We sell radio-control equipment under our own name and have it built under contract. We need a digital micro servo with metal gears for small model aeroplanes and 450-class helicopters.

1. Volume: 20,000 a year.
2. Supply: 4.8 to 6 V from the receiver. At 6 V, stall torque is 0.38 N m, with the motor drawing at most 6 W.
3. Unloaded speed: 450°/s at 6 V, and 60° in 0.17 s or less at 4.8 V.
4. Travel: ±60° for pulses of 900 to 2100 µs.
5. It holds 1.2 kg at a 10 mm radius throughout a flight. A linkage jammed for a minute must not burn it out.
6. Free play at the horn: at most 1°.
7. The body drops into a 23.4 × 12.4 mm cut-out, lead first. It reaches at most 22 mm below the mounting face and 12 mm above it, output included.
8. Mounting holes are Ø2: four on a 27 × 6 mm rectangle, and two 28.6 mm apart on the centre line.
9. The output axis lies on the centre line, 5.0 to 5.5 mm from the lead end of the body, to suit existing linkages.
10. It takes standard horns: 25 teeth, Ø5.9 mm, M2.5 centre screw.
11. The lead ends in a standard three-way servo plug for 0.64 mm square posts at 2.54 mm pitch.
12. Mass: at most 18 g with lead.
13. Turning the horn by hand past its range must break nothing.
14. It flies in dry weather, with vibration and tugs on the lead.

The maker is a precision gear and moulding shop. Its finest hob is module 0.3, and its reinforced plastics do not fill walls under 0.5 mm.

## Design

## What 6 W allows

At 6 V, 6 W means 1 A. A coreless motor of Ø10 × 12 mm gives 3.2 mN m at that current and 17,500 rpm unloaded. I allow 90 % efficiency for each of five gear stages, 0.59 in all.

- Torque needs a ratio of at least 0.38 / (0.0032 × 0.59) = 201.
- Speed at 4.8 V allows at most 238: 14,000 rpm is 84,000°/s, and 60° in 0.17 s is 353°/s. At 6 V the limit is 105,000 / 450 = 233.

The train is 16/7 × 24/8 × 24/8 × 22/8 × 29/8 = 205 : 1. Stall torque is then 0.387 N m.

At stall, a 10 mm horn pulls 38 N sideways. That load sizes the output bearings.

## Five stages above an upright motor

| Choice | Taken | Alternative | Why it loses |
|---|---|---|---|
| Motor | upright, under the gears | lying along the case | needs a face gear to turn the drive, which a spur-gear hob cannot cut |
| Train | five stages | four stages | leaves too thin an output shaft |
| Upper bearing | 6 × 9 × 2.5 | 6 × 10 | even with the axis 5.5 mm in, about 0.3 mm of wall |
| Middle of the case | aluminium | nylon | insulates the motor |
| Travel limit | controller, endless potentiometer | stop peg | a horn forced by hand loads the peg |

Four stages need 0.38 / (0.0032 × 0.9⁴) = 181 : 1, or 3.7 each. That means 29-tooth wheels. The wheel beside the output shaft would have a tip radius of 4.46 mm on a 5.52 mm centre. With 0.2 mm of clearance, the shaft shrinks to Ø1.7 and sees 16 × 380 / (π × 1.7³) = 390 MPa in torsion.

With 22 teeth there, the shaft keeps a Ø3 waist and 0.5 mm of clearance. Torsion falls to 72 MPa.

Five stages fit because two gears share the middle pin. The second wheel is a bell that runs over the post of its own short pin. The motor pinion turns in a hollow under that post.

The output axis is 5.2 mm from the end. This leaves 0.52 mm of plastic below the upper bearing and 0.83 mm of aluminium at the motor's end. Moving the axis inward would take wall from the motor.

## Output shaft and bearings

With the horn load at mid-spline, the upper bearing takes 38 × 12.1 / 7.75 = 59 N. The gear mesh pushes with 380 / (4.35 × cos 20°) = 93 N and can add 31 N. The lower bearing sees up to 21 + 62 = 83 N. The supplier must confirm both static ratings.

The upper bearing has to pass over the Ø5.9 spline, so its bore is 6 mm. An outside of 9 mm is not a catalogue size, so this bearing is a special order.

The shaft's tail turns the potentiometer directly. Gear play therefore lies outside the position reading.

## Small teeth, hard where it counts

All gears are module 0.3. The pinions have seven or eight teeth, shifted outward to thicken their roots. Torque rises along the train from 6.6 N mm on the first gear to 18, 48 and 119 N mm. The first two wheels are brass. The third and fourth, and all pinions after the motor's, are case-hardened steel.

Each wheel is pressed on its pinion's ribbed stub. Brass wheels are 0.02 mm tight. The hardened wheels are 0.06 mm tight, because their Ø2.46 bores move in the quench and are too small to grind here. That press closes the pinion's bore, so the third and fourth gears are reamed last.

Moulding alone does not place the pins well enough. Their seats are reamed in jigs that stand on the bearing seats, to 0.04 mm.

## Pieces and processes

| Piece | Material | Process and what it asks |
|---|---|---|
| Top cover, gear deck | PA6-GF30 | moulded with draft; seats reamed |
| Bottom cover | PA6 | moulded; glass-filled nylon will not fill round its screw holes |
| Middle shell | aluminium 6063-T6 | extruded to one section, sawn, milled, anodised |
| Output shaft | stainless steel 420 | metal-injection-moulded, as no cutter here ends this spline at a shoulder; gear hobbed and hardened, journals ground |
| Motor pinion, first and second wheels | brass C360 | turned, hobbed |
| Other pinions, third and fourth wheels | steel 16MnCr5 | turned, hobbed, case-hardened |
| Grommet | EPDM | moulded round a blade |
| Control board | FR4 | four layers |
| Hood label, date seal | PET film | die cut |

Motor, bearings, ground pins, potentiometer, screws, plug and contacts are bought.

## Heat, board and lead

Silicone beds the motor in the aluminium shell, 0.1 mm a side. If the output stands still for a second under full drive, the controller drives for only a ninth of the time: 6 W / 9 = 0.67 W. Once a command has rested for a second, the controller must also hold the motor to a steady third of its current, for the sake of a forced horn; the model lacks this limit so far. A jam that meets this limit first is no hotter: 6 W / 3² = 0.67 W.

The board lies under the motor and is soldered to the tags of the motor and the potentiometer's legs. The flat three-core lead passes through a grommet trapped between bottom cover and shell. The joint squeezes the rubber onto the lead, so a tug does not go straight to the solder.

## Assembly and service

1. Press the wheels on their pinions, and the motor's pinion on its shaft; ream the third and fourth gears.
2. Fit the lower bearing, middle and short pins, motor and output shaft to the deck. Press the potentiometer on the shaft's tail, then bond it where it stands.
3. Set the deck in the shell and solder the board.
4. Drop in the first gear. Slide the fourth gear sideways into the shaft's waist and press its pin home.
5. Add the second and third gears, then grease.
6. Fit the top cover with its bearing, then grommet and bottom cover. Drive four long screws from below.

With the top cover off, the third and second gears lift out. The fourth needs its pin drawn, and the first, which lies under its rim, comes out after it. Motor, potentiometer, board, deck and shell are replaced as one unit.

## Check against the brief

| Need | Verdict |
|---|---|
| 20,000 a year | not shown yet: moulds, extrusion and hobbing suit it, but the hours for reaming and for matching each fourth gear have to be worked out |
| 0.38 N m at 6 V, 6 W | to be tested: 0.387 N m if every stage keeps 90 %, but only until a command has rested for a second; after that the planned current limit leaves 0.129 N m, and the buyer has yet to say whether that will do |
| 450°/s at 6 V; 60° in 0.17 s at 4.8 V | to be tested: without friction the motor gives 512°/s, which the controller holds to 450, and 410°/s, or 0.146 s |
| ±60° for 900 to 2100 µs | to be tested: 120° over 1200 µs is 0.1° per µs, which the controller's program must set and each servo be measured for |
| 1.2 kg at 10 mm | to be tested: 118 N mm, against 125 N mm rated as lasting |
| Jammed for a minute | to be tested: 0.67 W after the first second |
| Play of 1° | missed at worst: the teeth alone give 0.6°, running play may bring it to about 1.4°. Fourth gears must be hobbed in steps of thicker teeth, and each servo given the thickest that runs without binding. That can take out 0.025 mm at the output gear and 0.03 mm at the fourth wheel, or 0.33 + 0.14 = 0.47° at the horn, and leaves about 0.93°. Steps of 0.005 mm could give back 0.07 + 0.02 = 0.09° and miss again, at 1.02°; whether finer steps can be hobbed and kept through hardening, and whether the horn then stays within 1°, has to be tested |
| Cut-out | to be tested: the body is 23.1 × 12 mm over the date seal, but the rubber grommet stands out 6 mm and must fold through first |
| Depth and height | met: 19.1 mm below, of 22 allowed; 10.4 mm above, of 12 |
| Mounting holes | met: Ø2, four on 27 × 6 mm and two 28.6 mm apart |
| Output axis | met: 5.2 mm |
| Horn | to be tested: gauge the moulded spline on a bought horn |
| Plug | met: three ways at 2.54 mm, for 0.64 mm posts |
| 18 g | to be tested: the parts come to about 16 g without the lead's three cores, which add about 1.5 g; the board's components, solder, silicone and grease come on top and must be weighed |
| Turned by hand | likely missed: there is no stop to hit and the potentiometer turns endlessly, but against a powered motor the hand can load the teeth with about 0.0032 × 205 / 0.59 = 1.1 N m, nearly three times stall. From a second after the last change of command, the controller must therefore hold the motor to a third of its current, so that it yields at about 1.1 / 3 = 0.37 N m, no more than the teeth see at stall; whether the 0.387 / 3 = 0.129 N m left to drive the horn still carries the 1.2 kg has to be tested. A hand that fights a fresh command still meets full drive; whether the teeth survive that, or what could slip before they break, has to be worked out |
| Vibration and tugs | to be tested |

These weak spots remain:

- Flank pressure at the output gear is about 2,000 MPa at stall, an estimate with little reserve. What the hardened 420 bears has to be worked out before release; if it is less, the gear needs a wider face.
- Contact ratio at the motor is about 1.16, and may fall to 1.01 at the limits of the seats and bores.
- The bearing seats, Ø6.96 ± 0.042 below and Ø8.98 ± 0.045 above, can lose their press. Shoulders in the plastic and on the shaft still trap both bearings, but what a loose ring adds to the horn's play has to be measured.
- There is no fuse, and nothing but the grommet is sealed.

## A loose horn and a forced one

The model that follows has neither the stepped fourth gears yet, nor the limit to a third of the current, nor anything that spares the teeth when a hand fights a fresh command. All three hold up its release.

design.py (build123d, millimetres) builds the pieces and their assembly, and ends with product, the parts list, where each made piece names the folder of its shop programs. Its other words: bodies: what moves as one, the first standing still; joins: how the copies of a body hold; joints: a tree, each at 0 in the pose drawn; flexible: thin and springy; couples: gears, screws, belts and cables; cables: drawn only; order: each copy with the way it comes from, and how far; show: about six seconds of the product at work; part_of: the larger machine; in_place: wound, tied or threaded where it sits; yearly: how many are made in a year; spec: the ratings, loads, sizes and flows of such a product; drives: what moves each axis; tools: tool points with their payload; tolerances: datums, sizes and fits that matter, by piece. Part 1 of 2:

FILE: design.py
"""Digital micro servo with a coreless motor, five metal spur stages and two ball bearings."""

import math
from typing import NamedTuple

from build123d import *


UP = (Align.CENTER, Align.CENTER, Align.MIN)
DOWN = (Align.CENTER, Align.CENTER, Align.MAX)


MODULE, PRESSURE_ANGLE = 0.3, 20


class Teeth(NamedTuple):
    """Involute spur teeth. Shift and topping are in modules; topping keeps a land on a small pinion's tips."""

    count: int
    shift: float
    topping: float = 0
    backlash: float = 0.01  # taken off each tooth

    @property
    def pitch_r(self):
        return MODULE * self.count / 2

    @property
    def tip_r(self):
        return self.pitch_r + MODULE * (1 + self.shift - self.topping)

    @property
    def root_r(self):
        return self.pitch_r + MODULE * (self.shift - 1.25)


# Case
CASE_L, CASE_W, CASE_H, CORNER_R = 23, 12, 25.4, 1.5
SHELL_Z0, SHELL_Z1 = 6.1, 16
WALL, DRAFT = 0.8, 0.5
LEAD_IN, SHORT_LEAD_IN = 0.3, 0.15
FIT, PILOT_PLAY = 0.02, 0.1  # a side: of the deck in the shell, a push fit; of the top cover on the deck, whose pins locate it
SCREW_INSET = 1.35
SCREW_X, SCREW_Y = CASE_W / 2 - SCREW_INSET, CASE_L / 2 - SCREW_INSET
SCREWS = [(sx * SCREW_X, sy * SCREW_Y) for sy in (-1, 1) for sx in (-1, 1)]
SCREW_D, SCREW_L, SCREW_THREAD_L, HEAD_D, HEAD_H = 1.2, 20, 6, 2.4, 0.9
SCREW_HOLE_D, PILOT_D, SCREW_BOSS_R = 1.4, 1, 1.35

# Top cover
TAB_SPAN, TAB_Z, TAB_T, TAB_R, EDGE_R = 32.5, 19.1, 2, 2, 0.25
TAB_HOLE_D, TAB_PAIR_SPAN, TAB_MIDDLE_SPAN, TAB_PAIR_PITCH = 2, 27, 28.6, 6
TAB_HOLES = [(x, sy * span / 2) for sy in (-1, 1) for x, span in ((-TAB_PAIR_PITCH / 2, TAB_PAIR_SPAN), (0, TAB_MIDDLE_SPAN), (TAB_PAIR_PITCH / 2, TAB_PAIR_SPAN))]
SHOULDER_Z, SHOULDER_KNEE_Y, SHOULDER_END_Z = 23, 7.5, 22.2
HOOD_Z, HOOD_W, HOOD_KNEE_Y, HOOD_END_Z = 25, 8.6, -2, 22.7
HOOD_SLOPE = math.atan2(HOOD_Z - HOOD_END_Z, HOOD_KNEE_Y + CASE_L / 2)
HOOD_PLANE = Plane((0, HOOD_KNEE_Y, HOOD_Z), x_dir=(1, 0, 0), z_dir=(0, -math.sin(HOOD_SLOPE), math.cos(HOOD_SLOPE)))
BOSS_D, BOSS_CHAMFER, SHAFT_HOLE_D = 12, 0.45, 6.3
BLEND_R, COVE_R = 0.4, 0.3  # on the edges of hood and shoulder; at the roots of the tabs
ROOF = 1
LABEL_TOP, LABEL_L, LABEL_NARROW, LABEL_WIDE, LABEL_R = 1.8, 7, 8.2, 11, 1
LABEL_RECESS, LABEL_T, LABEL_GAP = 0.15, 0.25, 0.1
SEAL_W, SEAL_H, SEAL_R, SEAL_T, SEAL_Z = 10, 4.6, 0.6, 0.1, 5
PIN_BOSS_R, PIN_RIB_W, BLOCK_Z = 1.5, 0.9, 22.35
PAD_OFFSET, PAD_L, PAD_W = 1.85, 1, 1.2  # beside the long pin, clear of its countersink
GEAR_ROOM, BEARING_ROOM = 0.2, 0.15  # round the tips of the wheels; round the upper bearing on its way in

# Middle shell
FLUTE_W, FLUTE_DEPTH, FLUTE_X, FLUTE_Y = 1, 0.2, 2.7, 8.55
SHELL_WALL, SHELL_ROOM_R = 1.25, 3.2
RIM, REBATE_R, FOOT_REBATE = 0.6, 1.1, 0.8

# Bottom cover
BASE_CHAMFER, HEAD_SEAT_R = 1, 1.4
FLOOR, FOOT_R, LIP_H, LIP_PLAY = 0.7, 2.3, 0.6, 0.1
NECK_W, NECK_Z, NECK_DRAFT = 5.2, 3.7, 3  # notch for the grommet

# Gear train, 16/7 x 24/8 x 24/8 x 22/8 x 29/8 = 205 : 1
# Contact ratios are 1.16 at the motor and 1.23 or more after it; with seats and bores at their limits 1.01 and 1.03.
MOTOR_PINION, PINION = Teeth(7, 0.5, 0.15), Teeth(8, 0.5, 0.15)
FIRST_WHEEL, FAST_WHEEL = Teeth(16, 0, backlash=0.04), Teeth(24, -0.5, backlash=0.03)
FOURTH_WHEEL, OUTPUT_GEAR = Teeth(22, -0.35, backlash=0.02), Teeth(29, -0.6, 0.05, backlash=0.015)


def involute(angle):
    return math.tan(angle) - angle


def centre_distance(wheel, pinion):
    """Of two gears with shifted teeth."""
    angle = working = math.radians(PRESSURE_ANGLE)
    wanted = involute(angle) + 2 * math.tan(angle) * (wheel.shift + pinion.shift) / (wheel.count + pinion.count)
    for _ in range(6):
        working -= (involute(working) - wanted) / math.tan(working) ** 2
    return (wheel.pitch_r + pinion.pitch_r) * math.cos(angle) / math.cos(working)


def next_axis(axis, wheel, pinion, x):
    """The axis at x, toward the hood, on which the pinion meshes with the wheel."""
    return x, axis[1] - math.sqrt(centre_distance(wheel, pinion) ** 2 - (x - axis[0]) ** 2)


OUTPUT_INSET = 5.2
LONG_PIN_X, MIDDLE_PIN_X, SHORT_PIN_X = 1.7, -1.4, 1.1
OUTPUT_AXIS = (0, CASE_L / 2 - OUTPUT_INSET)
LONG_PIN = next_axis(OUTPUT_AXIS, OUTPUT_GEAR, PINION, LONG_PIN_X)
MIDDLE_PIN = next_axis(LONG_PIN, FOURTH_WHEEL, PINION, MIDDLE_PIN_X)
SHORT_PIN = next_axis(MIDDLE_PIN, FAST_WHEEL, PINION, SHORT_PIN_X)
MOTOR_AXIS = next_axis(MIDDLE_PIN, FIRST_WHEEL, MOTOR_PINION, 0)

# Motor
MOTOR_D, MOTOR_L, MOTOR_Z, MOTOR_SHAFT_D, MOTOR_SHAFT_L = 10, 12, 14.8, 0.8, 2.5
MOTOR_BOSS_D, MOTOR_BOSS_H = 4, 1  # locates it in the deck
BOND = 0.1  # a side, for the adhesive round motor and potentiometer
CRADLE_D = MOTOR_D + 2 * BOND
MOTOR_TAGS = [(sx * 2.5, MOTOR_AXIS[1] - 2.5) for sx in (-1, 1)]

PIN_D, LONG_PIN_D, PIN_CHAMFER = 1, 1.2, 0.15  # ground like bearing needles, to 0.003
PIN_PRESS, PIN_PLAY, PIN_LEAD_IN = 0.01, 0.01, 0.2  # tight in the deck; free in the top cover; at the mouth of each seat
BORE_PLAY = 0.02  # of each gear on its pin; the hardened wheels close the bore at the stub, so theirs is sized last, after pressing
POINT = math.tan(math.radians(31))  # height of a drill's point over its radius
SEAT_POSITION = 0.04
END_PLAY, FLOAT = 0.05, 0.15  # under each gear; over the gears, the pins and the output shaft
PRESS, MOTOR_PRESS = 0.02, 0.01  # of a pinion's stub in a brass wheel; of the motor's shaft in its pinion
HARD_PRESS = 0.06  # of the soft stub in a hardened wheel, whose bore moves in the quench and is too small to grind here
STUB_D, STUB_L, HUB_D = 2.5, 0.9, 3.5
HARD_BORE = STUB_D + PRESS - HARD_PRESS
FAST_PINION_L, FAST_FACE, FIRST_FACE = 2.7, 0.9, 0.6
NOSE_D, NOSE_L = 1.9, 0.3  # the plain end of the first pinion, on which the third gear runs
LOWER_GEARS_Z = 16.65  # of the fourth gear, and of the first, which lies under the third
UPPER_GEARS_Z = LOWER_GEARS_Z + FAST_PINION_L + END_PLAY
UPPER_GEARS_TOP = UPPER_GEARS_Z + FAST_PINION_L
BELL_Z, BELL_D, BELL_BORE, BELL_R, BELL_TOP = 17.9, 5.6, 4.3, 0.6, 0.8
BELL_H = UPPER_GEARS_Z + STUB_L - BELL_Z
FOURTH_FACE, FOURTH_PINION_L = 1.3, 4.3
FOURTH_TOP = LOWER_GEARS_Z + FOURTH_PINION_L
MOTOR_PINION_L = 1.3
MOTOR_PINION_Z = MOTOR_Z + MOTOR_SHAFT_L - MOTOR_PINION_L
EDGE_BREAK = 0.1


class Pin(NamedTuple):
    """A gear pin, with the levels at which it leaves the deck and enters the top cover."""

    axis: tuple
    d: float
    z: float
    length: float
    deck_z: float
    cover_z: float


LONG = Pin(LONG_PIN, LONG_PIN_D, 14.3, 10, LOWER_GEARS_Z - END_PLAY, BLOCK_Z)
MIDDLE = Pin(MIDDLE_PIN, PIN_D, MOTOR_Z, 9, LOWER_GEARS_Z - END_PLAY, UPPER_GEARS_TOP + FLOAT)
SHORT = Pin(SHORT_PIN, PIN_D, 18.2, 4.8, UPPER_GEARS_Z - END_PLAY, UPPER_GEARS_TOP + FLOAT)
PINS = [LONG, MIDDLE, SHORT]

# Gear deck
DECK_Z, DECK_TOP, THRUST_D = 13.8, 16.5, 2.2
POST_R, POST_DRAFT, PINION_ROOM_R, PINION_ROOM_Z = 1.9, 5, 1.65, 17.5
SEAT_WINDOW = 4.8  # the motor's seat is open where it would leave a skin
CHEEK_REACH, CHEEK_H = 1.5, 2  # past the potentiometer's axis; down its sides
SEAT_PRESS, COVER_PRESS, BOSS_PRESS = 0.04, 0.02, 0.02  # of the lower bearing, the upper bearing and the motor's boss in their seats
LOWER_SEAT_BAND, UPPER_SEAT_BAND = 0.042, 0.045  # either way, on the moulded seats of the bearings
SPRUE_D, SPRUE_DRAFT = 2.4, 1.5

# Bearings: bore, outside and width
LOWER_BEARING = (4, 7, 2)
UPPER_BEARING = (6, 9, 2.5)
LOWER_BEARING_Z, UPPER_BEARING_Z = DECK_TOP - LOWER_BEARING[2], 22
JOURNAL_D, LAND_D = LOWER_BEARING[0] - 0.01, UPPER_BEARING[0] - 0.01  # both inner rings slide on
RING_T, SHIELD_STEP = 0.45, 0.15

# Output shaft
SPLINE_TEETH, SPLINE_D, SPLINE_ROOT_D, SPLINE_LAND = 25, 5.9, 5.3, 0.14  # parallel, for a standard 25-tooth servo horn
SHAFT_TOP, SPLINE_Z, SPLINE_CHAMFER = 29.5, 25.7, 0.4
COLLAR_D, COLLAR_T, WAIST_D, WAIST_R = 6.6, 0.6, 3, 0.5
COLLAR_TOP = UPPER_BEARING_Z - FLOAT
OUTPUT_GEAR_Z, OUTPUT_FACE, STEP_D, JOURNAL_Z = 16.7, 2.7, 4.8, 14.2
TAIL_D, TAIL_Z, TAIL_FLAT, TAIL_CHAMFER, TAIL_PRESS = 1.6, 10.4, 0.55, 0.4, 0.02
HORN_THREAD, HORN_PITCH, HORN_SINK_D = 2.5, 0.45, 3.3
HORN_THREAD_L, HORN_HOLE_L = 4.5, 5.8

# Potentiometer
POT_W, POT_H, POT_R, POT_STUD_H, POT_ROTOR_D = 7, 3.2, 1, 0.2, 3
POT_Z = DECK_Z - POT_STUD_H - POT_H
POT_LEGS = [(k * 2, OUTPUT_AXIS[1] - 2.3) for k in (-1, 0, 1)]

# Board
BOARD_Z, BOARD_T, BOARD_W, BOARD_L, BOARD_CORNER = 1.9, 0.8, 9.8, 20.4, 2.7
TAG_HOLE_D, LEG_HOLE_D, WIRE_HOLE_D, LEAD_STUB = 1, 0.8, 0.7, 0.5
WIRE_PADS = [(k * 1.6, 6.2) for k in (-1, 0, 1)]

# Lead, grommet, plug
CORE_D = 1.2
LEAD_Z = (NECK_Z + SHELL_Z0) / 2
GROMMET_L, GROMMET_ROOT, GROMMET_TIP, GROMMET_Z, GROMMET_R = 6, (6.8, 4), (5.8, 2.8), 5, 0.4
SEAM_W, SEAM_H = 0.3, 0.1  # the bead that the mould's parting leaves
FLANGE_W, FLANGE_H, FLANGE_T = 6.4, 3.4, 0.8
SQUEEZE = 0.1  # of the neck, above and below, and of the slot: a fifth of the rubber, which grips the lead
LEAD_SLOT = (3 * CORE_D - SQUEEZE, CORE_D - SQUEEZE)
PLUG_PITCH, POST = 2.54, 0.64  # JR servo socket, for square posts
PLUG_L, PLUG_W, PLUG_T, PLUG_GRIP_L, PLUG_GRIP_W, PLUG_RIM_L, PLUG_RIM_W = 15, 7.8, 2.6, 5.5, 8.3, 0.8, 9
NIB_Y, NIB_L, NIB_H, NIB_T = 10.5, 1.2, 0.3, 0.8  # on each side, low down: they hold the plug in a socket
CONTACT_W, CONTACT_L, CONTACT_Y = 1.7, 12, 2
PLUG_PLACE = Location((0.55, 66.3, 7), (6, -5, -6))
TIE_W, TIE_T, TIE_WIRE_D, TIE_AT = 4.2, 0.15, 0.4, (-0.4, 57.2, 3)
TIE_WIDE, TIE_HIGH, TIE_R = 4, 4.1, 1.1  # inside, round nine cores


def tooth_outline(teeth):
    """The outline of a gear, with a tooth on +X."""
    angle = math.radians(PRESSURE_ANGLE)
    base_r = teeth.pitch_r * math.cos(angle)
    thickness = MODULE * (math.pi / 2 + 2 * teeth.shift * math.tan(angle)) - teeth.backlash

    def half(r):
        return thickness / (2 * teeth.pitch_r) + involute(angle) - involute(math.acos(min(base_r / r, 1)))

    def at(r, turn):
        return r * math.cos(turn), r * math.sin(turn)

    step, foot = 2 * math.pi / teeth.count, half(base_r)
    radii = [base_r + (teeth.tip_r - base_r) * share for share in (0, 0.1, 0.3, 0.6, 1)]
    with BuildSketch(mode=Mode.PRIVATE) as outline:
        with BuildLine():
            for middle in (k * step for k in range(teeth.count)):
                for side in (-1, 1):
                    Spline(*(at(r, middle + side * half(r)) for r in radii))
                ThreePointArc(*(at(teeth.tip_r, middle + k * half(teeth.tip_r)) for k in (-1, 0, 1)))
                # The rounded root, from this tooth's base circle to the next one's
                heel = teeth.root_r - (base_r - teeth.root_r) / 3
                Bezier(at(base_r, middle + foot), at(heel, middle + foot), at(heel, middle + step - foot), at(base_r, middle + step - foot))
        make_face()
    return outline.sketch


def case_outline(inset=0, radius=CORNER_R):
    with BuildSketch(mode=Mode.PRIVATE) as outline:
        RectangleRounded(CASE_W - 2 * inset, CASE_L - 2 * inset, radius)
    return outline.sketch


def room_outline():
    """The inside of both covers at their rims, with a screw boss in each corner."""
    with BuildSketch(mode=Mode.PRIVATE) as outline:
        Rectangle(CASE_W - 2 * WALL, CASE_L - 2 * WALL)
        with Locations(*SCREWS):
            Circle(SCREW_BOSS_R, mode=Mode.SUBTRACT)
    return outline.sketch


def neck_outline(squeeze=0):
    """The grommet's neck and its notch, about the middle of the lead."""
    high = (SHELL_Z0 - NECK_Z) / 2 + squeeze
    top = NECK_W / 2 + 2 * high * math.tan(math.radians(NECK_DRAFT))
    with BuildSketch(mode=Mode.PRIVATE) as outline:
        Polygon((-NECK_W / 2, -high), (NECK_W / 2, -high), (top, high), (-top, high), align=None)
    return outline.sketch


def label_corners(gap=0):
    top, foot = -LABEL_TOP - gap, -LABEL_TOP - LABEL_L + gap
    return [(-LABEL_WIDE / 2 + gap, foot), (LABEL_WIDE / 2 - gap, foot), (LABEL_NARROW / 2 - gap, top), (-LABEL_NARROW / 2 + gap, top)]


def label_outline(gap=0):
    with BuildSketch(mode=Mode.PRIVATE) as outline:
        Polygon(*label_corners(gap), align=None)
        fillet(outline.vertices(), LABEL_R - gap)
    return outline.sketch


def hood(wall=0):
    """The roof over the gears: two long chamfers and a slope; with a wall, its underside."""
    rise = (HOOD_Z - SHOULDER_Z) / ((CASE_W - HOOD_W) / 2)
    top = HOOD_Z - wall
    half = HOOD_W / 2 - wall * (math.hypot(1, rise) - 1) / rise
    with BuildPart(mode=Mode.PRIVATE) as roof:
        with BuildSketch(Plane.XZ.offset(-OUTPUT_AXIS[1])):
            foot = half + (top - DECK_Z) / rise
            Polygon((-foot, DECK_Z), (foot, DECK_Z), (half, top), (-half, top), align=None)
        extrude(amount=CASE_L)
        split(bisect_by=HOOD_PLANE.offset(-wall), keep=Keep.BOTTOM)
    return roof.part


def upper_walls():
    """The top cover's walls above the parting, before the roof trims them."""
    with BuildPart(mode=Mode.PRIVATE) as walls:
        with BuildSketch(Plane.XY.offset(TAB_Z)):
            add(case_outline())
        extrude(amount=CASE_H - TAB_Z + 1, taper=DRAFT)
    return walls.part


def shoulder():
    """The low roof beside the boss, which falls toward the lead."""
    end = CASE_L / 2
    fall = (SHOULDER_Z - SHOULDER_END_Z) / (end - SHOULDER_KNEE_Y)
    with BuildPart(mode=Mode.PRIVATE) as roof:
        with BuildSketch(Plane.YZ):
            Polygon((OUTPUT_AXIS[1], DECK_Z), (end + 1, DECK_Z), (end + 1, SHOULDER_END_Z - fall), (SHOULDER_KNEE_Y, SHOULDER_Z), (OUTPUT_AXIS[1], SHOULDER_Z), align=None)
        extrude(amount=CASE_W, both=True)
    return roof.part


def blended(roof):
    """The walls under a roof, with its edges rounded except where it ends inside the boss."""
    with BuildPart(mode=Mode.PRIVATE) as part:
        add(upper_walls())
        add(roof, mode=Mode.INTERSECT)
        fillet(part.edges().filter_by(lambda edge: edge.bounding_box().min.Z > TAB_Z + TAB_T and abs(edge.center().Y - OUTPUT_AXIS[1]) > BLEND_R), BLEND_R)
    return part.part


def mounting_tabs():
    """Both tabs, with a cove at each root that runs out toward the sides."""
    with BuildPart(mode=Mode.PRIVATE) as tabs:
        with BuildSketch(Plane.XY.offset(TAB_Z)):
            RectangleRounded(CASE_W, TAB_SPAN, TAB_R)
        extrude(amount=TAB_T, taper=DRAFT)
        fillet(tabs.edges().group_by(Axis.Z)[-1], EDGE_R)
        top = tabs.faces().sort_by(Axis.Z)[-1]
        with BuildPart() as coves:
            add(upper_walls())
            with Locations((0, 0, TAB_Z)):
                Box(TAB_SPAN, TAB_SPAN, TAB_T, align=UP)
            fillet(coves.faces().filter_by(Plane.XY).sort_by(Axis.Z)[1].inner_wires()[0].edges(), COVE_R)
            extrude(top, amount=COVE_R + END_PLAY, taper=45, mode=Mode.INTERSECT)
    return tabs.part


def top_cover_skin():
    """The top cover's outside, drafted both ways from the underside of the tabs."""
    with BuildPart(mode=Mode.PRIVATE) as skin:
        with Locations((*OUTPUT_AXIS, TAB_Z)):
            Cylinder(BOSS_D / 2, CASE_H - TAB_Z, align=UP)
        chamfer(skin.edges().sort_by(Axis.Z)[-1], BOSS_CHAMFER)
        split(bisect_by=Plane((0, CASE_L / 2 - BOSS_CHAMFER, CASE_H), z_dir=(0, 1, 1)), keep=Keep.BOTTOM)
        add(upper_walls(), mode=Mode.INTERSECT)
        add([blended(hood()), blended(shoulder()), mounting_tabs()])
        with BuildSketch(Plane.XY.offset(TAB_Z)):
            add(case_outline())
        extrude(amount=SHELL_Z1 - TAB_Z, taper=DRAFT)
    return skin.part


def seat_depth(pin, mouth, end):
    """Of a seat's bore, when the pin's chamfered end meets the drill's point at that level."""
    return abs(end - mouth) - PIN_CHAMFER * POINT


def cover_seat(pin):
    """Diameter and depth of a pin's seat in the top cover."""
    return pin.d + PIN_PLAY, seat_depth(pin, pin.cover_z, pin.z + pin.length + FLOAT)


def deck_seat(pin):
    """Diameter and depth of a pin's seat in the deck; the middle one runs through, and its pin ends flush."""
    return pin.d - PIN_PRESS, seat_depth(pin, pin.deck_z, pin.z - LEAD_IN * (pin is MIDDLE))


def reamed_seat(d, depth):
    """A seat along +Z from its mouth: lead-in, bore and the drill's point."""
    with BuildPart(mode=Mode.PRIVATE) as seat:
        with BuildSketch(Plane.XZ):
            Polygon((0, 0), (d / 2 + PIN_LEAD_IN, 0), (d / 2, PIN_LEAD_IN), (d / 2, depth), (0, depth + d / 2 * POINT), align=None)
        revolve(axis=Axis.Z)
    return seat.part


def top_cover_room():
    """The gear room and the bearing's seat, open at the rim."""
    pin_boss_z = MIDDLE.cover_z
    pad_z = FOURTH_TOP + FLOAT
    _, bearing_d, bearing_w = UPPER_BEARING
    seat_top = UPPER_BEARING_Z + bearing_w
    with BuildPart(mode=Mode.PRIVATE) as room:
        with BuildSketch(Plane.XY.offset(SHELL_Z1)):
            add(room_outline())
        extrude(amount=HOOD_Z - SHELL_Z1, taper=DRAFT)
        with BuildPart(mode=Mode.INTERSECT):
            add(hood(ROOF))
            with Locations((0, OUTPUT_AXIS[1], DECK_Z)):
                Box(CASE_W, CASE_L / 2, SHOULDER_Z - DECK_Z, align=UP)
        # The block that carries the upper bearing and the long pin
        with BuildSketch(Plane.XY.offset(BLOCK_Z)):
            with Locations((0, LONG_PIN[1] - PAD_W / 2)):
                Rectangle(CASE_W + 1, CASE_L / 2, align=(Align.CENTER, Align.MIN))
            with Locations(LONG_PIN):
                Circle(PIN_BOSS_R)
        extrude(amount=CASE_H - BLOCK_Z, mode=Mode.SUBTRACT)
        # Bosses of the middle and the short pin, tied by a rib
        with BuildSketch(Plane.XY.offset(pin_boss_z)):
            with Locations(MIDDLE_PIN, SHORT_PIN):
                Circle(PIN_BOSS_R)
        extrude(amount=CASE_H - pin_boss_z, mode=Mode.SUBTRACT)
        with BuildSketch(Plane.XY.offset(pin_boss_z + GEAR_ROOM)):
            SlotCenterPoint((Vector(MIDDLE_PIN) + Vector(SHORT_PIN)) / 2, SHORT_PIN, PIN_RIB_W)
        extrude(amount=CASE_H - pin_boss_z, mode=Mode.SUBTRACT)
        # The walls are relieved round the wheels and the bearing
        for axis, radius, top in (
            (SHORT_PIN, FAST_WHEEL.tip_r + GEAR_ROOM, BELL_Z + FAST_FACE + FLOAT + GEAR_ROOM),
            (MIDDLE_PIN, FAST_WHEEL.tip_r + GEAR_ROOM + END_PLAY, pin_boss_z),
            (LONG_PIN, FOURTH_WHEEL.tip_r + GEAR_ROOM + END_PLAY, pad_z + GEAR_ROOM),
            (OUTPUT_AXIS, bearing_d / 2 + BEARING_ROOM, BLOCK_Z),
        ):
            with BuildSketch(Plane.XY.offset(SHELL_Z1)):
                with Locations(axis):
                    Circle(radius)
            extrude(amount=top - SHELL_Z1, taper=DRAFT)
        # Bearing seat; its shoulder touches the outer ring only
        with BuildSketch(Plane.YZ):
            with Locations((OUTPUT_AXIS[1], 0)):
                r, relief = (bearing_d - COVER_PRESS) / 2, bearing_d / 2 - RING_T - 0.4
                Polygon((0, BLOCK_Z), (r + END_PLAY, BLOCK_Z), (r, BLOCK_Z + LEAD_IN), (r, seat_top), (relief, seat_top), (relief, seat_top + 0.1), (0, seat_top + 0.1), align=None)
        revolve(axis=Axis((*OUTPUT_AXIS, 0), (0, 0, 1)))
        # A pad keeps the fourth gear down, on the side that the third wheel leaves free
        with Locations((LONG_PIN[0] + PAD_OFFSET, LONG_PIN[1], pad_z)):
            Box(PAD_L, PAD_W, CASE_H - pad_z, align=(Align.MIN, Align.CENTER, Align.MIN), mode=Mode.SUBTRACT)
    return room.part


def top_cover_holes():
    """Pilot holes of the screws, the holes in the tabs and the shaft's hole."""
    with BuildPart(mode=Mode.PRIVATE) as holes:
        with Locations(*((*screw, SHELL_Z1) for screw in SCREWS)):
            Cone(PILOT_D / 2 + 0.02, PILOT_D / 2 - 0.03, BASE_CHAMFER + SCREW_L + 0.6 - SHELL_Z1, align=UP)
            Cone(SCREW_D / 2 + END_PLAY, PILOT_D / 2, 0.4, align=UP)
        with Locations(*((*hole, TAB_Z) for hole in TAB_HOLES)):
            Cylinder(TAB_HOLE_D / 2, TAB_T, align=UP)
        with Locations((*OUTPUT_AXIS, CASE_H)):
            Cylinder(SHAFT_HOLE_D / 2, ROOF, align=DOWN)
    return holes.part


def top_cover_moulding():
    with BuildPart(mode=Mode.PRIVATE) as cover:
        add(top_cover_skin())
        with BuildSketch(HOOD_PLANE.offset(-LABEL_RECESS)):
            add(label_outline())
        extrude(amount=1, dir=(0, 0, 1), mode=Mode.SUBTRACT)
        add(top_cover_room(), mode=Mode.SUBTRACT)
        add(top_cover_holes(), mode=Mode.SUBTRACT)
    return cover.part


def make_top_cover():
    with BuildPart() as cover:
        add(top_cover_moulding())
        for pin in PINS:
            with Locations((*pin.axis, pin.cover_z)):
                add(reamed_seat(*cover_seat(pin)), mode=Mode.SUBTRACT)
    return cover.part


def shell_section():
    """The extruded section: fluted outside, round at the motor's end inside."""
    flute_r = (FLUTE_W**2 / 4 + FLUTE_DEPTH**2) / (2 * FLUTE_DEPTH)
    out = flute_r - FLUTE_DEPTH
    half = CASE_W / 2 - SHELL_WALL
    with BuildSketch(mode=Mode.PRIVATE) as section:
        add(case_outline())
        with GridLocations(CASE_W + 2 * out, 2 * FLUTE_Y, 2, 2):
            Circle(flute_r, mode=Mode.SUBTRACT)
        with GridLocations(2 * FLUTE_X, CASE_L + 2 * out, 2, 2):
            Circle(flute_r, mode=Mode.SUBTRACT)
        with BuildSketch(mode=Mode.SUBTRACT) as room:
            with Locations(MOTOR_AXIS):
                Rectangle(2 * half, CASE_L / 2 - SHELL_WALL - MOTOR_AXIS[1], align=(Align.CENTER, Align.MIN))
            fillet(room.vertices().group_by(Axis.Y)[-1], SHELL_ROOM_R)
            with Locations(MOTOR_AXIS):
                Circle(half)
    return section.sketch


def make_middle_shell():
    with BuildPart() as shell:
        with BuildSketch(Plane.XY.offset(SHELL_Z0)):
            add(shell_section())
        extrude(amount=SHELL_Z1 - SHELL_Z0)
        # Rebates for the deck above and the bottom cover's lips below
        for z, depth in ((DECK_Z, SHELL_Z1 - DECK_Z), (SHELL_Z0, FOOT_REBATE)):
            with BuildSketch(Plane.XY.offset(z)):
                add(case_outline(RIM, REBATE_R))
            extrude(amount=depth, mode=Mode.SUBTRACT)
        with Locations((*MOTOR_AXIS, SHELL_Z1)):
            Hole(CRADLE_D / 2)
        with Locations(*((*screw, SHELL_Z1) for screw in SCREWS)):
            Hole(SCREW_HOLE_D / 2)
    return shell.part


def deck_pinion_room():
    """Room for the motor's pinion, cored from below and open toward the first wheel."""
    with BuildPart(mode=Mode.PRIVATE) as room:
        with BuildSketch(Plane.XY.offset(MOTOR_Z)):
            with Locations(MOTOR_AXIS):
                Circle(PINION_ROOM_R + 0.15)
        extrude(amount=PINION_ROOM_Z - MOTOR_Z, taper=3)
    return room.part


def deck_sprue(length):
    """The deck is gated under the long pin, where the stub backs the floor of its seat."""
    with BuildPart(mode=Mode.PRIVATE) as sprue:
        with BuildSketch(Plane.XY.offset(DECK_Z)):
            with Locations(LONG_PIN):
                Circle(SPRUE_D / 2)
        extrude(amount=-length, taper=SPRUE_DRAFT)
    return sprue.part


def gear_deck_moulding():
    _, bearing_d, _ = LOWER_BEARING
    pocket = POT_W / 2 + BOND
    with BuildPart(mode=Mode.PRIVATE) as deck:
        with BuildSketch(Plane.XY.offset(DECK_Z)):
            add(case_outline(RIM + FIT, REBATE_R))
            with Locations(*SCREWS):
                Circle(SCREW_HOLE_D / 2 + 0.2, mode=Mode.SUBTRACT)
        extrude(amount=SHELL_Z1 - DECK_Z)
        chamfer(deck.edges().group_by(Axis.Z)[0].filter_by(GeomType.LINE), LEAD_IN)
        # Pilot for the top cover, chamfered for a lead-in
        with BuildSketch(Plane.XY.offset(SHELL_Z1)):
            Rectangle(CASE_W - 2 * (WALL + PILOT_PLAY), CASE_L - 2 * (WALL + PILOT_PLAY))
            with Locations(*SCREWS):
                Circle(SCREW_BOSS_R + 2 * PILOT_PLAY, mode=Mode.SUBTRACT)
        extrude(amount=DECK_TOP - SHELL_Z1)
        chamfer(deck.edges().group_by(Axis.Z)[-1], SHORT_LEAD_IN)
        # Recess for the motor's face
        with BuildSketch(Plane.XY.offset(DECK_Z)):
            with Locations(MOTOR_AXIS):
                Circle(CRADLE_D / 2)
                Rectangle(CASE_W, SEAT_WINDOW)
                Rectangle(SEAT_WINDOW, CASE_W / 2, align=(Align.CENTER, Align.MAX))
        extrude(amount=MOTOR_Z - DECK_Z, mode=Mode.SUBTRACT)
        # Bearing pocket; its floor touches the outer ring only
        with Locations((*OUTPUT_AXIS, DECK_TOP)):
            CounterBoreHole(bearing_d / 2 - RING_T - 0.25, (bearing_d - SEAT_PRESS) / 2, DECK_TOP - LOWER_BEARING_Z)
            Cone((bearing_d - SEAT_PRESS) / 2, bearing_d / 2 + 0.1, LEAD_IN, align=DOWN, mode=Mode.SUBTRACT)
        # Thrust pads under the first and the fourth gear; the short pin stands on a post over the motor's pinion
        with Locations(*((*pin.axis, DECK_TOP) for pin in (LONG, MIDDLE))):
            Cylinder(THRUST_D / 2, LONG.deck_z - DECK_TOP, align=UP)
        with BuildSketch(Plane.XY.offset(DECK_TOP)):
            with Locations(SHORT_PIN):
                Circle(POST_R)
        extrude(amount=SHORT.deck_z - DECK_TOP, taper=POST_DRAFT)
        add(deck_pinion_room(), mode=Mode.SUBTRACT)
        # A pocket of three walls, in which the potentiometer is bonded
        with BuildSketch(Plane.XY.offset(DECK_Z)):
            with Locations((0, OUTPUT_AXIS[1] + CHEEK_REACH)):
                Rectangle(2 * (pocket + WALL), CHEEK_REACH + pocket + WALL, align=(Align.CENTER, Align.MAX))
                Rectangle(2 * pocket, CHEEK_REACH + pocket, align=(Align.CENTER, Align.MAX), mode=Mode.SUBTRACT)
        extrude(amount=-CHEEK_H)
        mouth = deck.edges().group_by(Axis.Z)[0]
        chamfer([*mouth.filter_by(Axis.Y).sort_by(Axis.X)[1:3], mouth.filter_by(Axis.X).sort_by(Axis.Y)[1]], LEAD_IN)
        add(deck_sprue(CHEEK_H))
    return deck.part


def motor_seat():
    """Diameter and depth of the seat for the motor's boss."""
    return MOTOR_BOSS_D - BOSS_PRESS, MOTOR_BOSS_H + FLOAT


def make_gear_deck():
    with BuildPart() as deck:
        add(gear_deck_moulding())
        for pin in PINS:
            with Locations(Location((*pin.axis, pin.deck_z), (180, 0, 0))):
                add(reamed_seat(*deck_seat(pin)), mode=Mode.SUBTRACT)
        with Locations((*MOTOR_AXIS, MOTOR_Z)):
            add(reamed_seat(*motor_seat()), mode=Mode.SUBTRACT)
    return deck.part


def bottom_cover_room():
    """The room for the board, with a foot at each screw boss that catches the board in a knock."""
    with BuildPart(mode=Mode.PRIVATE) as room:
        with BuildSketch(Plane.XY.offset(SHELL_Z0)):
            Rectangle(CASE_W - 2 * WALL, CASE_L - 2 * WALL)
        extrude(amount=FLOOR - SHELL_Z0, taper=DRAFT)
        chamfer(room.edges().group_by(Axis.Z)[0], BASE_CHAMFER / 2)
        with Locations(*((*screw, 0) for screw in SCREWS)):
            Cone(SCREW_BOSS_R + 0.06, SCREW_BOSS_R, SHELL_Z0, align=UP, mode=Mode.SUBTRACT)
            Cylinder(FOOT_R, BOARD_Z - FLOAT, align=UP, mode=Mode.SUBTRACT)
    return room.part


def make_bottom_cover():
    with BuildPart() as cover:
        with BuildSketch(Plane.XY.offset(SHELL_Z0)):
            add(case_outline())
        extrude(amount=-SHELL_Z0, taper=DRAFT)
        chamfer(cover.edges().group_by(Axis.Z)[0], BASE_CHAMFER - 0.05)
        add(bottom_cover_room(), mode=Mode.SUBTRACT)
        # Corner lips enter the shell's rebate
        with BuildSketch(Plane.XY.offset(SHELL_Z0)):
            with Locations(*SCREWS):
                Circle(SCREW_BOSS_R)
            Rectangle(CASE_W - 2 * (RIM + LIP_PLAY), CASE_L - 2 * (RIM + LIP_PLAY), mode=Mode.INTERSECT)
            with GridLocations(CASE_W, CASE_L, 2, 2):
                Rectangle(2 * SCREW_INSET + 1, 2 * SCREW_INSET + 1, mode=Mode.SUBTRACT)
        extrude(amount=LIP_H)
        with Locations(*((*screw, 0) for screw in SCREWS)):
            Cylinder(HEAD_SEAT_R, BASE_CHAMFER, align=UP, mode=Mode.SUBTRACT)
            Cylinder(SCREW_HOLE_D / 2, SHELL_Z0 + LIP_H, align=UP, mode=Mode.SUBTRACT)
        with BuildSketch(Plane.XZ.offset(-CASE_L / 2)):
            with Locations((0, LEAD_Z)):
                add(neck_outline())
        extrude(amount=WALL + 0.2, mode=Mode.SUBTRACT)
    return cover.part


def make_grommet():
    """Its origin is the middle of the lead in the case's end face."""
    with BuildPart() as grommet:
        for y, size in ((0, GROMMET_ROOT), (GROMMET_L, GROMMET_TIP)):
            with BuildSketch(Plane.XZ.offset(-y)):
                with Locations((0, GROMMET_Z - LEAD_Z)):
                    RectangleRounded(*size, GROMMET_R)
        loft()
        fillet(grommet.edges().group_by(Axis.Y)[-1], EDGE_R)
        for y, (width, _) in ((0, GROMMET_ROOT), (GROMMET_L - EDGE_R, GROMMET_TIP)):
            with BuildSketch(Plane.XZ.offset(-y)):
                SlotOverall(width + 2 * SEAM_H, SEAM_W)
        loft()
        with BuildSketch(Plane.XZ):
            add(neck_outline(SQUEEZE))
        extrude(amount=WALL + END_PLAY)
        with BuildSketch(Plane.XZ.offset(WALL + END_PLAY)):
            RectangleRounded(FLANGE_W, FLANGE_H, GROMMET_R)
        extrude(amount=FLANGE_T)
        with BuildSketch(Plane.XZ):
            SlotOverall(*LEAD_SLOT)
        extrude(amount=GROMMET_L + 1, both=True, mode=Mode.SUBTRACT)
    return grommet.part


def spline():
    """The splined end of the output shaft, chamfered at its top."""
    step = 360 / SPLINE_TEETH
    tip, root = (math.degrees(SPLINE_LAND / d) for d in (SPLINE_D, SPLINE_ROOT_D))
    corners = [(SPLINE_D / 2, -tip), (SPLINE_D / 2, tip), (SPLINE_ROOT_D / 2, step / 2 - root), (SPLINE_ROOT_D / 2, step / 2 + root)]
    with BuildPart(mode=Mode.PRIVATE) as teeth:
        with BuildSketch(Plane.XY.offset(SPLINE_Z)):
            Polygon(*(Vector(r, 0).rotate(Axis.Z, k * step + turn) for k in range(SPLINE_TEETH) for r, turn in corners), align=None)
        extrude(amount=SHAFT_TOP - SPLINE_Z)
        with BuildSketch(Plane.XZ):
            r = SPLINE_D / 2 - SPLINE_CHAMFER
            Polygon((r, SHAFT_TOP), (r + 1, SHAFT_TOP), (r + 1, SHAFT_TOP - 1), align=None)
        revolve(axis=Axis.Z, mode=Mode.SUBTRACT)
    return teeth.part


def make_output_shaft():
    """Spline, bearing land, waist, output gear, journal and the tail that turns the potentiometer."""
    # No cutter here ends so fine a spline at a shoulder, so the shaft is metal-injection-moulded in stainless steel
    land_r, journal_r, tail_r = LAND_D / 2, JOURNAL_D / 2, TAIL_D / 2
    collar_z = COLLAR_TOP - COLLAR_T
    with BuildPart() as shaft:
        with BuildSketch(Plane.XZ) as profile:
            Polygon(
                (0, TAIL_Z), (tail_r - TAIL_CHAMFER, TAIL_Z), (tail_r, TAIL_Z + TAIL_CHAMFER), (tail_r, JOURNAL_Z),
                (journal_r - LEAD_IN, JOURNAL_Z), (journal_r, JOURNAL_Z + LEAD_IN), (journal_r, DECK_TOP),
                (STEP_D / 2, DECK_TOP), (STEP_D / 2, OUTPUT_GEAR_Z + OUTPUT_FACE), (WAIST_D / 2, OUTPUT_GEAR_Z + OUTPUT_FACE),
                (WAIST_D / 2, collar_z), (COLLAR_D / 2, collar_z), (COLLAR_D / 2, COLLAR_TOP), (land_r, COLLAR_TOP),
                (land_r, SPLINE_Z - LEAD_IN), (SPLINE_D / 2 + 0.01, SPLINE_Z), (0, SPLINE_Z),
                align=None,
            )
            fillet(profile.vertices().filter_by(lambda v: abs(v.X - WAIST_D / 2) < 1e-6), WAIST_R)
        revolve(axis=Axis.Z)
        with BuildSketch(Plane.XY.offset(OUTPUT_GEAR_Z)):
            add(tooth_outline(OUTPUT_GEAR))
        extrude(amount=OUTPUT_FACE)
        add(spline())
        with Locations((0, 0, SHAFT_TOP)):
            CounterSinkHole(HORN_THREAD / 2, HORN_SINK_D / 2, HORN_THREAD_L, 90)
            Hole((HORN_THREAD - HORN_PITCH) / 2, HORN_HOLE_L)
        with Locations((TAIL_FLAT, 0, TAIL_Z)):
            Box(TAIL_D, TAIL_D, JOURNAL_Z - TAIL_Z, align=(Align.MIN, Align.CENTER, Align.MIN), mode=Mode.SUBTRACT)
    return shaft.part


def pinion(length, stub_l, pin_d, nose_l=0):
    """A steel pinion with its stub on z = 0. The tooth gaps run on through the stub, and serrate it."""
    stub_r = (STUB_D + PRESS) / 2
    with BuildPart() as gear:
        with BuildSketch():
            add(tooth_outline(PINION))
        extrude(amount=length - nose_l)
        if nose_l:
            Cylinder(NOSE_D / 2, length, align=UP)
        with BuildSketch(Plane.XZ):
            Polygon((stub_r - EDGE_BREAK, 0), (PINION.tip_r + 1, 0), (PINION.tip_r + 1, stub_l), (stub_r, stub_l), (stub_r, EDGE_BREAK), align=None)
        revolve(axis=Axis.Z, mode=Mode.SUBTRACT)
        Hole((pin_d + BORE_PLAY) / 2)
    return gear.part


def wheel(teeth, face, bore=STUB_D, hub=False):
    """A wheel with its teeth on z = 0. A hub above them lengthens the bore to the pinion's stub."""
    with BuildPart() as gear:
        with BuildSketch():
            add(tooth_outline(teeth))
        extrude(amount=face)
        if hub:
            Cylinder(HUB_D / 2, STUB_L, align=UP)
        Hole(bore / 2)
    return gear.part


def make_motor_pinion():
    return wheel(MOTOR_PINION, MOTOR_PINION_L, MOTOR_SHAFT_D - MOTOR_PRESS)


def make_first_pinion():
    """It ends in a plain nose, so that its teeth stay below the fourth wheel's wherever the two gears float."""
    return pinion(FAST_PINION_L, STUB_L, PIN_D, NOSE_L)


def make_fast_pinion():
    """The second and third gears share this pinion."""
    return pinion(FAST_PINION_L, STUB_L, PIN_D)


def make_first_wheel():
    return wheel(FIRST_WHEEL, FIRST_FACE, hub=True)


def make_second_wheel():
    """A brass bell, which runs over the post of the short pin."""
    with BuildPart() as bell:
        Cylinder(BELL_D / 2, BELL_H, align=UP)
        fillet(bell.edges().sort_by(Axis.Z)[-1], BELL_R)
        with BuildSketch():
            add(tooth_outline(FAST_WHEEL))
        extrude(amount=FAST_FACE)
        Cylinder(BELL_BORE / 2, BELL_H - BELL_TOP, align=UP, mode=Mode.SUBTRACT)
        Hole(STUB_D / 2)
    return bell.part


def make_third_wheel():
    return wheel(FAST_WHEEL, FAST_FACE, HARD_BORE)


def make_fourth_wheel():
    return wheel(FOURTH_WHEEL, FOURTH_FACE, HARD_BORE)


def make_fourth_pinion():
    return pinion(FOURTH_PINION_L, FOURTH_FACE, LONG_PIN_D)


def make_control_board():
    end, half = BOARD_L / 2, BOARD_W / 2
    with BuildPart() as board:
        with BuildSketch():
            with BuildLine():
                Polyline((half, half - end), (half, end - BOARD_CORNER), (half - BOARD_CORNER, end), (BOARD_CORNER - half, end), (-half, end - BOARD_CORNER), (-half, half - end))
                ThreePointArc((-half, half - end), (0, -end), (half, half - end))
            make_face()
        extrude(amount=BOARD_T)
        for places, d in ((MOTOR_TAGS, TAG_HOLE_D), (POT_LEGS, LEG_HOLE_D), (WIRE_PADS, WIRE_HOLE_D)):
            with Locations(*places):
                Hole(d / 2)
    return board.part


def make_hood_label():
    with BuildPart() as label:
        extrude(label_outline(LABEL_GAP), amount=LABEL_T)
    return label.part


def make_date_seal():
    with BuildPart() as seal:
        with BuildSketch():
            RectangleRounded(SEAL_W, SEAL_H, SEAL_R)
        extrude(amount=SEAL_T)
    return seal.part


# Bought parts


def make_motor_can():
    """Coreless motor, the fixed part: can with its boss, inner magnet on the bearing tube, brush cap and tags. The front face is z = 0."""
    r, bush = MOTOR_D / 2, MOTOR_SHAFT_D / 2 + 0.02
    with BuildPart() as can:
        Cylinder(r, MOTOR_L, align=DOWN)
        fillet(can.edges().sort_by(Axis.Z)[-1], 0.4)
        Cylinder(MOTOR_BOSS_D / 2, MOTOR_BOSS_H, align=UP)
        chamfer(can.edges().sort_by(Axis.Z)[-1], EDGE_BREAK)
        with BuildSketch(Plane.XZ):
            # Air gap and brush room
            Polygon((0, -11), (r - 0.5, -11), (r - 0.5, -0.6), (1.2, -0.6), (1.2, -1.2), (3.6, -1.2), (3.6, -8.6), (bush, -8.6), (bush, -7.4), (0.7, -7.4), (0.7, -1.4), (bush, -1.4), (bush, MOTOR_BOSS_H), (0, MOTOR_BOSS_H), align=None)
        revolve(axis=Axis.Z, mode=Mode.SUBTRACT)
        with Locations(*((x, y - MOTOR_AXIS[1], -MOTOR_L) for x, y in MOTOR_TAGS)):
            Box(0.4, 0.8, MOTOR_Z - MOTOR_L - BOARD_Z + LEAD_STUB, align=DOWN)
    return can.part


def make_motor_rotor():
    """Shaft, commutator and the cup of the winding"""
    shaft = MOTOR_SHAFT_D / 2
    with BuildPart() as rotor:
        with BuildSketch(Plane.XZ):
            Polygon((0, -10.95), (0.9, -10.95), (0.9, -9.5), (4.3, -9.5), (4.3, -1), (3.8, -1), (3.8, -8.9), (shaft, -8.9), (shaft, MOTOR_SHAFT_L - 0.1), (shaft - 0.1, MOTOR_SHAFT_L), (0, MOTOR_SHAFT_L), align=None)
        revolve(axis=Axis.Z)
    return rotor.part


def make_potentiometer():
    with BuildPart() as pot:
        with BuildSketch():
            RectangleRounded(POT_W, POT_W, POT_R)
        extrude(amount=POT_H)
        with Locations((0, 0, POT_H)):
            with GridLocations(5, 5, 2, 2):
                Cylinder(0.55, POT_STUD_H, align=UP)
        Hole(POT_ROTOR_D / 2 + 0.03)
        with Locations((0, 0, POT_H / 2)):
            Cylinder(2.6, 1.1, mode=Mode.SUBTRACT)  # wiper room
        with Locations(*((x, y - OUTPUT_AXIS[1], 0) for x, y in POT_LEGS)):
            Box(0.6, 0.35, POT_Z - BOARD_Z + LEAD_STUB, align=DOWN)
    return pot.part


def make_potentiometer_rotor():
    with BuildPart() as rotor:
        Cylinder(POT_ROTOR_D / 2, POT_H + POT_STUD_H, align=UP)
        with Locations((0, 0, POT_H / 2)):
            Cylinder(2.5, 1)
        with BuildSketch():
            Circle((TAIL_D - TAIL_PRESS) / 2)
            with Locations((TAIL_FLAT - TAIL_PRESS / 2, 0)):
                Rectangle(TAIL_D, TAIL_D, align=(Align.MIN, Align.CENTER), mode=Mode.SUBTRACT)
        extrude(amount=POT_H + POT_STUD_H, mode=Mode.SUBTRACT)
        chamfer(rotor.faces().sort_by(Axis.Z)[-1].inner_wires()[0].edges(), LEAD_IN)
    return rotor.part


def inner_ring(bore, outside, width):
    with BuildPart() as ring:
        Cylinder(bore / 2 + RING_T, width, align=UP)
        Hole(bore / 2)
    return ring.part


def outer_ring(bore, outside, width):
    with BuildPart() as ring:
        Cylinder(outside / 2, width, align=UP)
        chamfer(ring.edges().filter_by(GeomType.CIRCLE), EDGE_BREAK)
        with Locations((0, 0, 0), (0, 0, width)):
            Cylinder(outside / 2 - RING_T, 2 * SHIELD_STEP, mode=Mode.SUBTRACT)
        Hole(bore / 2 + RING_T + 0.02)
    return ring.part


def gear_pin(pin):
    with BuildPart() as axle:
        Cylinder(pin.d / 2, pin.length, align=UP)
        chamfer(axle.edges().filter_by(GeomType.CIRCLE), PIN_CHAMFER)
    return axle.part


def make_case_screw():
    with BuildPart() as screw:
        Cylinder(HEAD_D / 2, HEAD_H, align=UP)
        fillet(screw.edges().sort_by(Axis.Z)[-1], 0.45)
        Cylinder(SCREW_D / 2, SCREW_L, align=DOWN)
        chamfer(screw.edges().sort_by(Axis.Z)[0], 0.25)
        with BuildSketch(Plane.XY.offset(HEAD_H)):
            Rectangle(1.4, 0.35)
            Rectangle(0.35, 1.4)
        extrude(amount=-0.6, mode=Mode.SUBTRACT)
    return screw.part


def make_plug_housing():
    """The wires enter at y = 0. Two bevelled edges key it in the receiver."""
    with BuildPart() as plug:
        with Locations((0, PLUG_L / 2, 0)):
            Box(PLUG_W, PLUG_L, PLUG_T)
        chamfer(plug.edges().filter_by(Axis.Y).group_by(Axis.Z)[-1], 0.4)
        for width, length in ((PLUG_GRIP_W, PLUG_GRIP_L), (PLUG_RIM_W, PLUG_RIM_L)):
            Box(width, length, PLUG_T, align=(Align.CENTER, Align.MIN, Align.CENTER))
        with BuildSketch(Plane.XY.offset(-PLUG_T / 2)):
            with Locations((0, NIB_Y)):
                SlotOverall(PLUG_W + 2 * NIB_H, NIB_L)
        extrude(amount=NIB_T)
        with GridLocations(PLUG_PITCH, 0, 3, 1):
            Box(CONTACT_W + 0.04, CONTACT_Y + CONTACT_L, CONTACT_W + 0.04, align=(Align.CENTER, Align.MIN, Align.CENTER), mode=Mode.SUBTRACT)
            Box(POST + 0.3, PLUG_L, POST + 0.3, align=(Align.CENTER, Align.MIN, Align.CENTER), mode=Mode.SUBTRACT)
            with Locations((0, 8.5, -PLUG_T / 2)):
                Box(1.3, 2.5, 1, mode=Mode.SUBTRACT)  # latch windows
    return plug.part


def make_plug_contact():
    """Crimp barrel, box socket and the lance that latches in the housing"""
    with BuildPart() as contact:
        with BuildSketch(Plane.XZ):
            Circle(CONTACT_W / 2)
            Circle(CORE_D / 2, mode=Mode.SUBTRACT)
        extrude(amount=-4)
        with Locations((0, 4, 0)):
            Box(CONTACT_W, CONTACT_L - 4, CONTACT_W, align=(Align.CENTER, Align.MIN, Align.CENTER))
        with Locations((0, CONTACT_L, 0)):
            Box(POST, 6.5, POST, align=(Align.CENTER, Align.MAX, Align.CENTER), mode=Mode.SUBTRACT)
        with BuildSketch(Plane.YZ):
            Polygon((5.3, -CONTACT_W / 2), (5.3, -CONTACT_W / 2 - 0.35), (7, -CONTACT_W / 2), align=None)
        extrude(amount=0.4, both=True)
    return contact.part


def make_twist_tie():
    with BuildPart() as tie:
        # The ridge over the wire, then the foil
        with BuildSketch(Plane.XZ):
            RectangleRounded(TIE_WIDE + 2 * TIE_WIRE_D, TIE_HIGH + 2 * TIE_WIRE_D, TIE_R + TIE_WIRE_D)
        extrude(amount=TIE_WIRE_D, both=True)
        fillet(tie.edges().filter_by(Plane.XZ), TIE_WIRE_D - TIE_T / 2)
        for thick, mode in ((TIE_T, Mode.ADD), (0, Mode.SUBTRACT)):
            with BuildSketch(Plane.XZ):
                RectangleRounded(TIE_WIDE + 2 * thick, TIE_HIGH + 2 * thick, TIE_R + thick)
            extrude(amount=TIE_W / 2, both=True, mode=mode)
    return tie.part


def bearing_of(a, b):
    return math.degrees(math.atan2(b[1] - a[1], b[0] - a[0]))


def wheel_at(axis, z, mate):
    """A wheel turns a tooth toward its pinion."""
    return Location((*axis, z), (0, 0, bearing_of(axis, mate)))


def pinion_at(axis, z, mate, teeth, hanging=False):
    """A pinion turns a gap toward its wheel; a hanging one has its stub on top."""
    return Location((*axis, z), (0, 0, bearing_of(axis, mate) + 180 / teeth.count)) * Location((0, 0, 0), (180 * hanging, 0, 0))

if __name__ == "__main__":
    screw, contact, fast_pinion = make_case_screw(), make_plug_contact(), make_fast_pinion()
    assembly = Compound(children=[
        Location((0, 0, 0)) * make_middle_shell(),  # Middle shell-1
        Location((0, 0, 0)) * make_top_cover(),  # Top cover-1
        Location((0, 0, 0)) * make_bottom_cover(),  # Bottom cover-1
        Location((0, 0, 0)) * make_gear_deck(),  # Gear deck-1
        *[Location((*place, BASE_CHAMFER), (180, 0, 0)) * screw for place in SCREWS],  # Case screw
        Location((*MOTOR_AXIS, MOTOR_Z)) * make_motor_can(),  # Motor can-1
        Location((*MOTOR_AXIS, MOTOR_Z)) * make_motor_rotor(),  # Motor rotor-1
        pinion_at(MOTOR_AXIS, MOTOR_PINION_Z, MIDDLE_PIN, MOTOR_PINION) * make_motor_pinion(),  # Motor pinion-1
        wheel_at(MIDDLE_PIN, LOWER_GEARS_Z, MOTOR_AXIS) * make_first_wheel(),  # First wheel-1
        pinion_at(MIDDLE_PIN, LOWER_GEARS_Z, SHORT_PIN, PINION) * make_first_pinion(),  # First pinion-1
        wheel_at(SHORT_PIN, BELL_Z, MIDDLE_PIN) * make_second_wheel(),  # Second wheel-1
        pinion_at(SHORT_PIN, UPPER_GEARS_Z, MIDDLE_PIN, PINION) * fast_pinion,  # Fast pinion-2
        wheel_at(MIDDLE_PIN, UPPER_GEARS_TOP - STUB_L, SHORT_PIN) * make_third_wheel(),  # Third wheel-1
        pinion_at(MIDDLE_PIN, UPPER_GEARS_TOP, LONG_PIN, PINION, hanging=True) * fast_pinion,  # Fast pinion-3
        wheel_at(LONG_PIN, FOURTH_TOP - FOURTH_FACE, MIDDLE_PIN) * make_fourth_wheel(),  # Fourth wheel-1
        pinion_at(LONG_PIN, FOURTH_TOP, OUTPUT_AXIS, PINION, hanging=True) * make_fourth_pinion(),  # Fourth pinion-1
        Location((*LONG_PIN, LONG.z)) * gear_pin(LONG),  # Long pin-1
        Location((*MIDDLE_PIN, MIDDLE.z)) * gear_pin(MIDDLE),  # Middle pin-1
        Location((*SHORT_PIN, SHORT.z)) * gear_pin(SHORT),  # Short pin-1
        wheel_at(OUTPUT_AXIS, 0, LONG_PIN) * make_output_shaft(),  # Output shaft-1
        Location((*OUTPUT_AXIS, LOWER_BEARING_Z)) * inner_ring(*LOWER_BEARING),  # Lower bearing inner ring-1
        Location((*OUTPUT_AXIS, LOWER_BEARING_Z)) * outer_ring(*LOWER_BEARING),  # Lower bearing outer ring-1
        Location((*OUTPUT_AXIS, UPPER_BEARING_Z)) * inner_ring(*UPPER_BEARING),  # Upper bearing inner ring-1
        Location((*OUTPUT_AXIS, UPPER_BEARING_Z)) * outer_ring(*UPPER_BEARING),  # Upper bearing outer ring-1
        Location((*OUTPUT_AXIS, POT_Z)) * make_potentiometer(),  # Potentiometer-1
        wheel_at(OUTPUT_AXIS, POT_Z, LONG_PIN) * make_potentiometer_rotor(),  # Potentiometer rotor-1
        Location((0, 0, BOARD_Z)) * make_control_board(),  # Control board-1
        Location((0, CASE_L / 2, LEAD_Z)) * make_grommet(),  # Grommet-1
        PLUG_PLACE * make_plug_housing(),  # Plug housing-1
        *[PLUG_PLACE * Location((k * PLUG_PITCH, CONTACT_Y, 0)) * contact for k in (-1, 0, 1)],  # Plug contact
        Location(TIE_AT) * make_twist_tie(),  # Twist tie-1
        Location(HOOD_PLANE.offset(-LABEL_RECESS)) * make_hood_label(),  # Hood label-1
        Location((0, -CASE_L / 2, SEAL_Z), (90, 0, 0)) * make_date_seal(),  # Date seal-1
    ])


def core(k, finish):
    """One core of the ribbon: from its pad through the grommet, folded twice under the tie, into its contact."""
    tie_x, tie_y, tie_z = TIE_AT
    ahead, back = (0, 1, 0), (0, -1, 0)

    def under_tie(layer, way):
        return [((tie_x, tie_y + side * way[1] * TIE_W / 2, tie_z + layer * (CORE_D + 0.1)), way) for side in (-1, 1)]

    ribbon = [
        ((0, CASE_L / 2 - WALL - FLANGE_T, LEAD_Z), ahead),
        ((0, CASE_L / 2 + GROMMET_L, LEAD_Z), ahead),
        ((0.2, 25.5, 3.4), (0.05, 1, -0.3)),
        ((0.7, 40, 0.7), ahead),
        *under_tie(-1, ahead),
        ((1.5, 76.5, 0.7), (0.1, 1, 0)),
        ((2.2, 81.5, 3.5), (0, 0, 1)),
        ((1.6, 77, 6.2), (-0.1, -1, -0.1)),
        *under_tie(0, back),
        ((0.4, 38, 2.2), back),
        ((0.3, 32, 5.4), (0, 0, 1)),
        ((-0.3, 37.5, 8.2), ahead),
        *under_tie(1, ahead),
    ]
    socket = PLUG_PLACE * Location((k * PLUG_PITCH, 0, 0))
    way = tuple(socket.y_axis.direction)
    points = [((*WIRE_PADS[k + 1], BOARD_Z + BOARD_T), (0, 1, 1.7))]
    points += [((x + k * CORE_D, y, z), heading) for (x, y, z), heading in ribbon]
    points += [(tuple((socket * Location((0, y, 0))).position), way) for y in (0, CONTACT_Y + 3)]
    return {"d": CORE_D, "finish": finish, "through": [["case", list(at), list(heading)] for at, heading in points]}


def spindle(name, axis, z):
    return {"name": name, "type": "hinge", "on": "case", "moves": name, "at": [*axis, z], "axis": [0, 0, 1]}


def mesh(follows, drive, pinion_teeth, wheel_teeth, between):
    return {"follows": follows, "drive": drive, "ratio": -wheel_teeth.count / pinion_teeth.count, "between": between}


def put(*copies, way=(0, 0, 1), travel=15):
    return {"put": list(copies), "from": list(way), "travel": travel}


def bearing_seat(bearing, z, press, band):
    _, outside, width = bearing
    return {"at": [*OUTPUT_AXIS, z + width / 2], "d": outside - press, "size": [-band, band]}


def compound_gear(name, way):
    wheel_copy, pinion_copy = GEARS[name]
    return {"group": name, "steps": [{"put": [pinion_copy]}, put(wheel_copy, way=way, travel=5)]}


GEARS = {
    "first gear": ["First wheel-1", "First pinion-1"],
    "second gear": ["Second wheel-1", "Fast pinion-2"],
    "third gear": ["Third wheel-1", "Fast pinion-3"],
    "fourth gear": ["Fourth wheel-1", "Fourth pinion-1"],
}
BELOW = (0, 0, -1)
MOTOR = "coreless DC motor 10x12, 6 V, 17500 rpm, stall 3.2 mN m at 1 A"  # size and winding
POTENTIOMETER = "servo potentiometer 7 mm, 5 kOhm, hollow D rotor, turns without end"
LOWER, UPPER = "ball bearing MR74 4x7x2", "ball bearing 6x9x2.5"
OUT_OF_MESH = [0.13 * (LONG_PIN[0] - OUTPUT_AXIS[0]), 0.13 * (LONG_PIN[1] - OUTPUT_AXIS[1]), 0]

product = {
    "name": "Digital micro servo with metal gears",
    "yearly": 20000,
    "pieces": {
        "Top cover": {"folder": "top_cover", "material": "PA6-GF30", "finish": "#343336 plastic"},
        "Middle shell": {"folder": "middle_shell", "material": "aluminium 6063-T6", "finish": "#74368f anodised aluminium"},
        # Glass-filled nylon won't fill round the screw holes of the bottom cover, which carries no gear, so it is plain nylon
        "Bottom cover": {"folder": "bottom_cover", "material": "PA6", "finish": "#343336 plastic"},
        "Gear deck": {"folder": "gear_deck", "material": "PA6-GF30", "finish": "#343336 plastic"},
        "Grommet": {"folder": "grommet", "material": "rubber EPDM", "finish": "black rubber"},
        "Output shaft": {"folder": "output_shaft", "material": "stainless steel 420", "finish": "stainless steel"},
        "Motor pinion": {"folder": "motor_pinion", "material": "brass C360", "finish": "brass"},
        "First wheel": {"folder": "first_wheel", "material": "brass C360", "finish": "brass"},
        "First pinion": {"folder": "first_pinion", "material": "case-hardening steel 16MnCr5", "finish": "steel"},
        "Fast pinion": {"folder": "fast_pinion", "material": "case-hardening steel 16MnCr5", "finish": "steel"},
        "Second wheel": {"folder": "second_wheel", "material": "brass C360", "finish": "brass"},
        "Third wheel": {"folder": "third_wheel", "material": "case-hardening steel 16MnCr5", "finish": "steel"},
        "Fourth wheel": {"folder": "fourth_wheel", "material": "case-hardening steel 16MnCr5", "finish": "blackened steel"},
        "Fourth pinion": {"folder": "fourth_pinion", "material": "case-hardening steel 16MnCr5", "finish": "blackened steel"},
        "Control board": {"folder": "control_board", "material": "FR4", "finish": "green plastic"},
        "Hood label": {"folder": "hood_label", "material": "PET", "finish": "#2b2242 plastic"},
        "Date seal": {"folder": "date_seal", "material": "PET", "finish": "white plastic"},
        "Case screw": {"bought": "thread-forming pan head screw 1.2x20", "material": "steel", "finish": "blackened steel",
                       "threads": [{"male": True, "d": SCREW_D, "pitch": -0.4, "from": [0, 0, SCREW_THREAD_L - SCREW_L], "to": [0, 0, -SCREW_L]}]},
        "Motor can": {"bought": MOTOR, "material": "steel", "finish": "steel", "grams": 3.9},
        "Motor rotor": {"bought": MOTOR, "material": "copper", "finish": "copper", "grams": 0.6},
        "Potentiometer": {"bought": POTENTIOMETER, "material": "PBT-GF30", "finish": "black plastic", "grams": 0.3},
        "Potentiometer rotor": {"bought": POTENTIOMETER, "material": "acetal (POM)", "finish": "black plastic", "grams": 0.05},
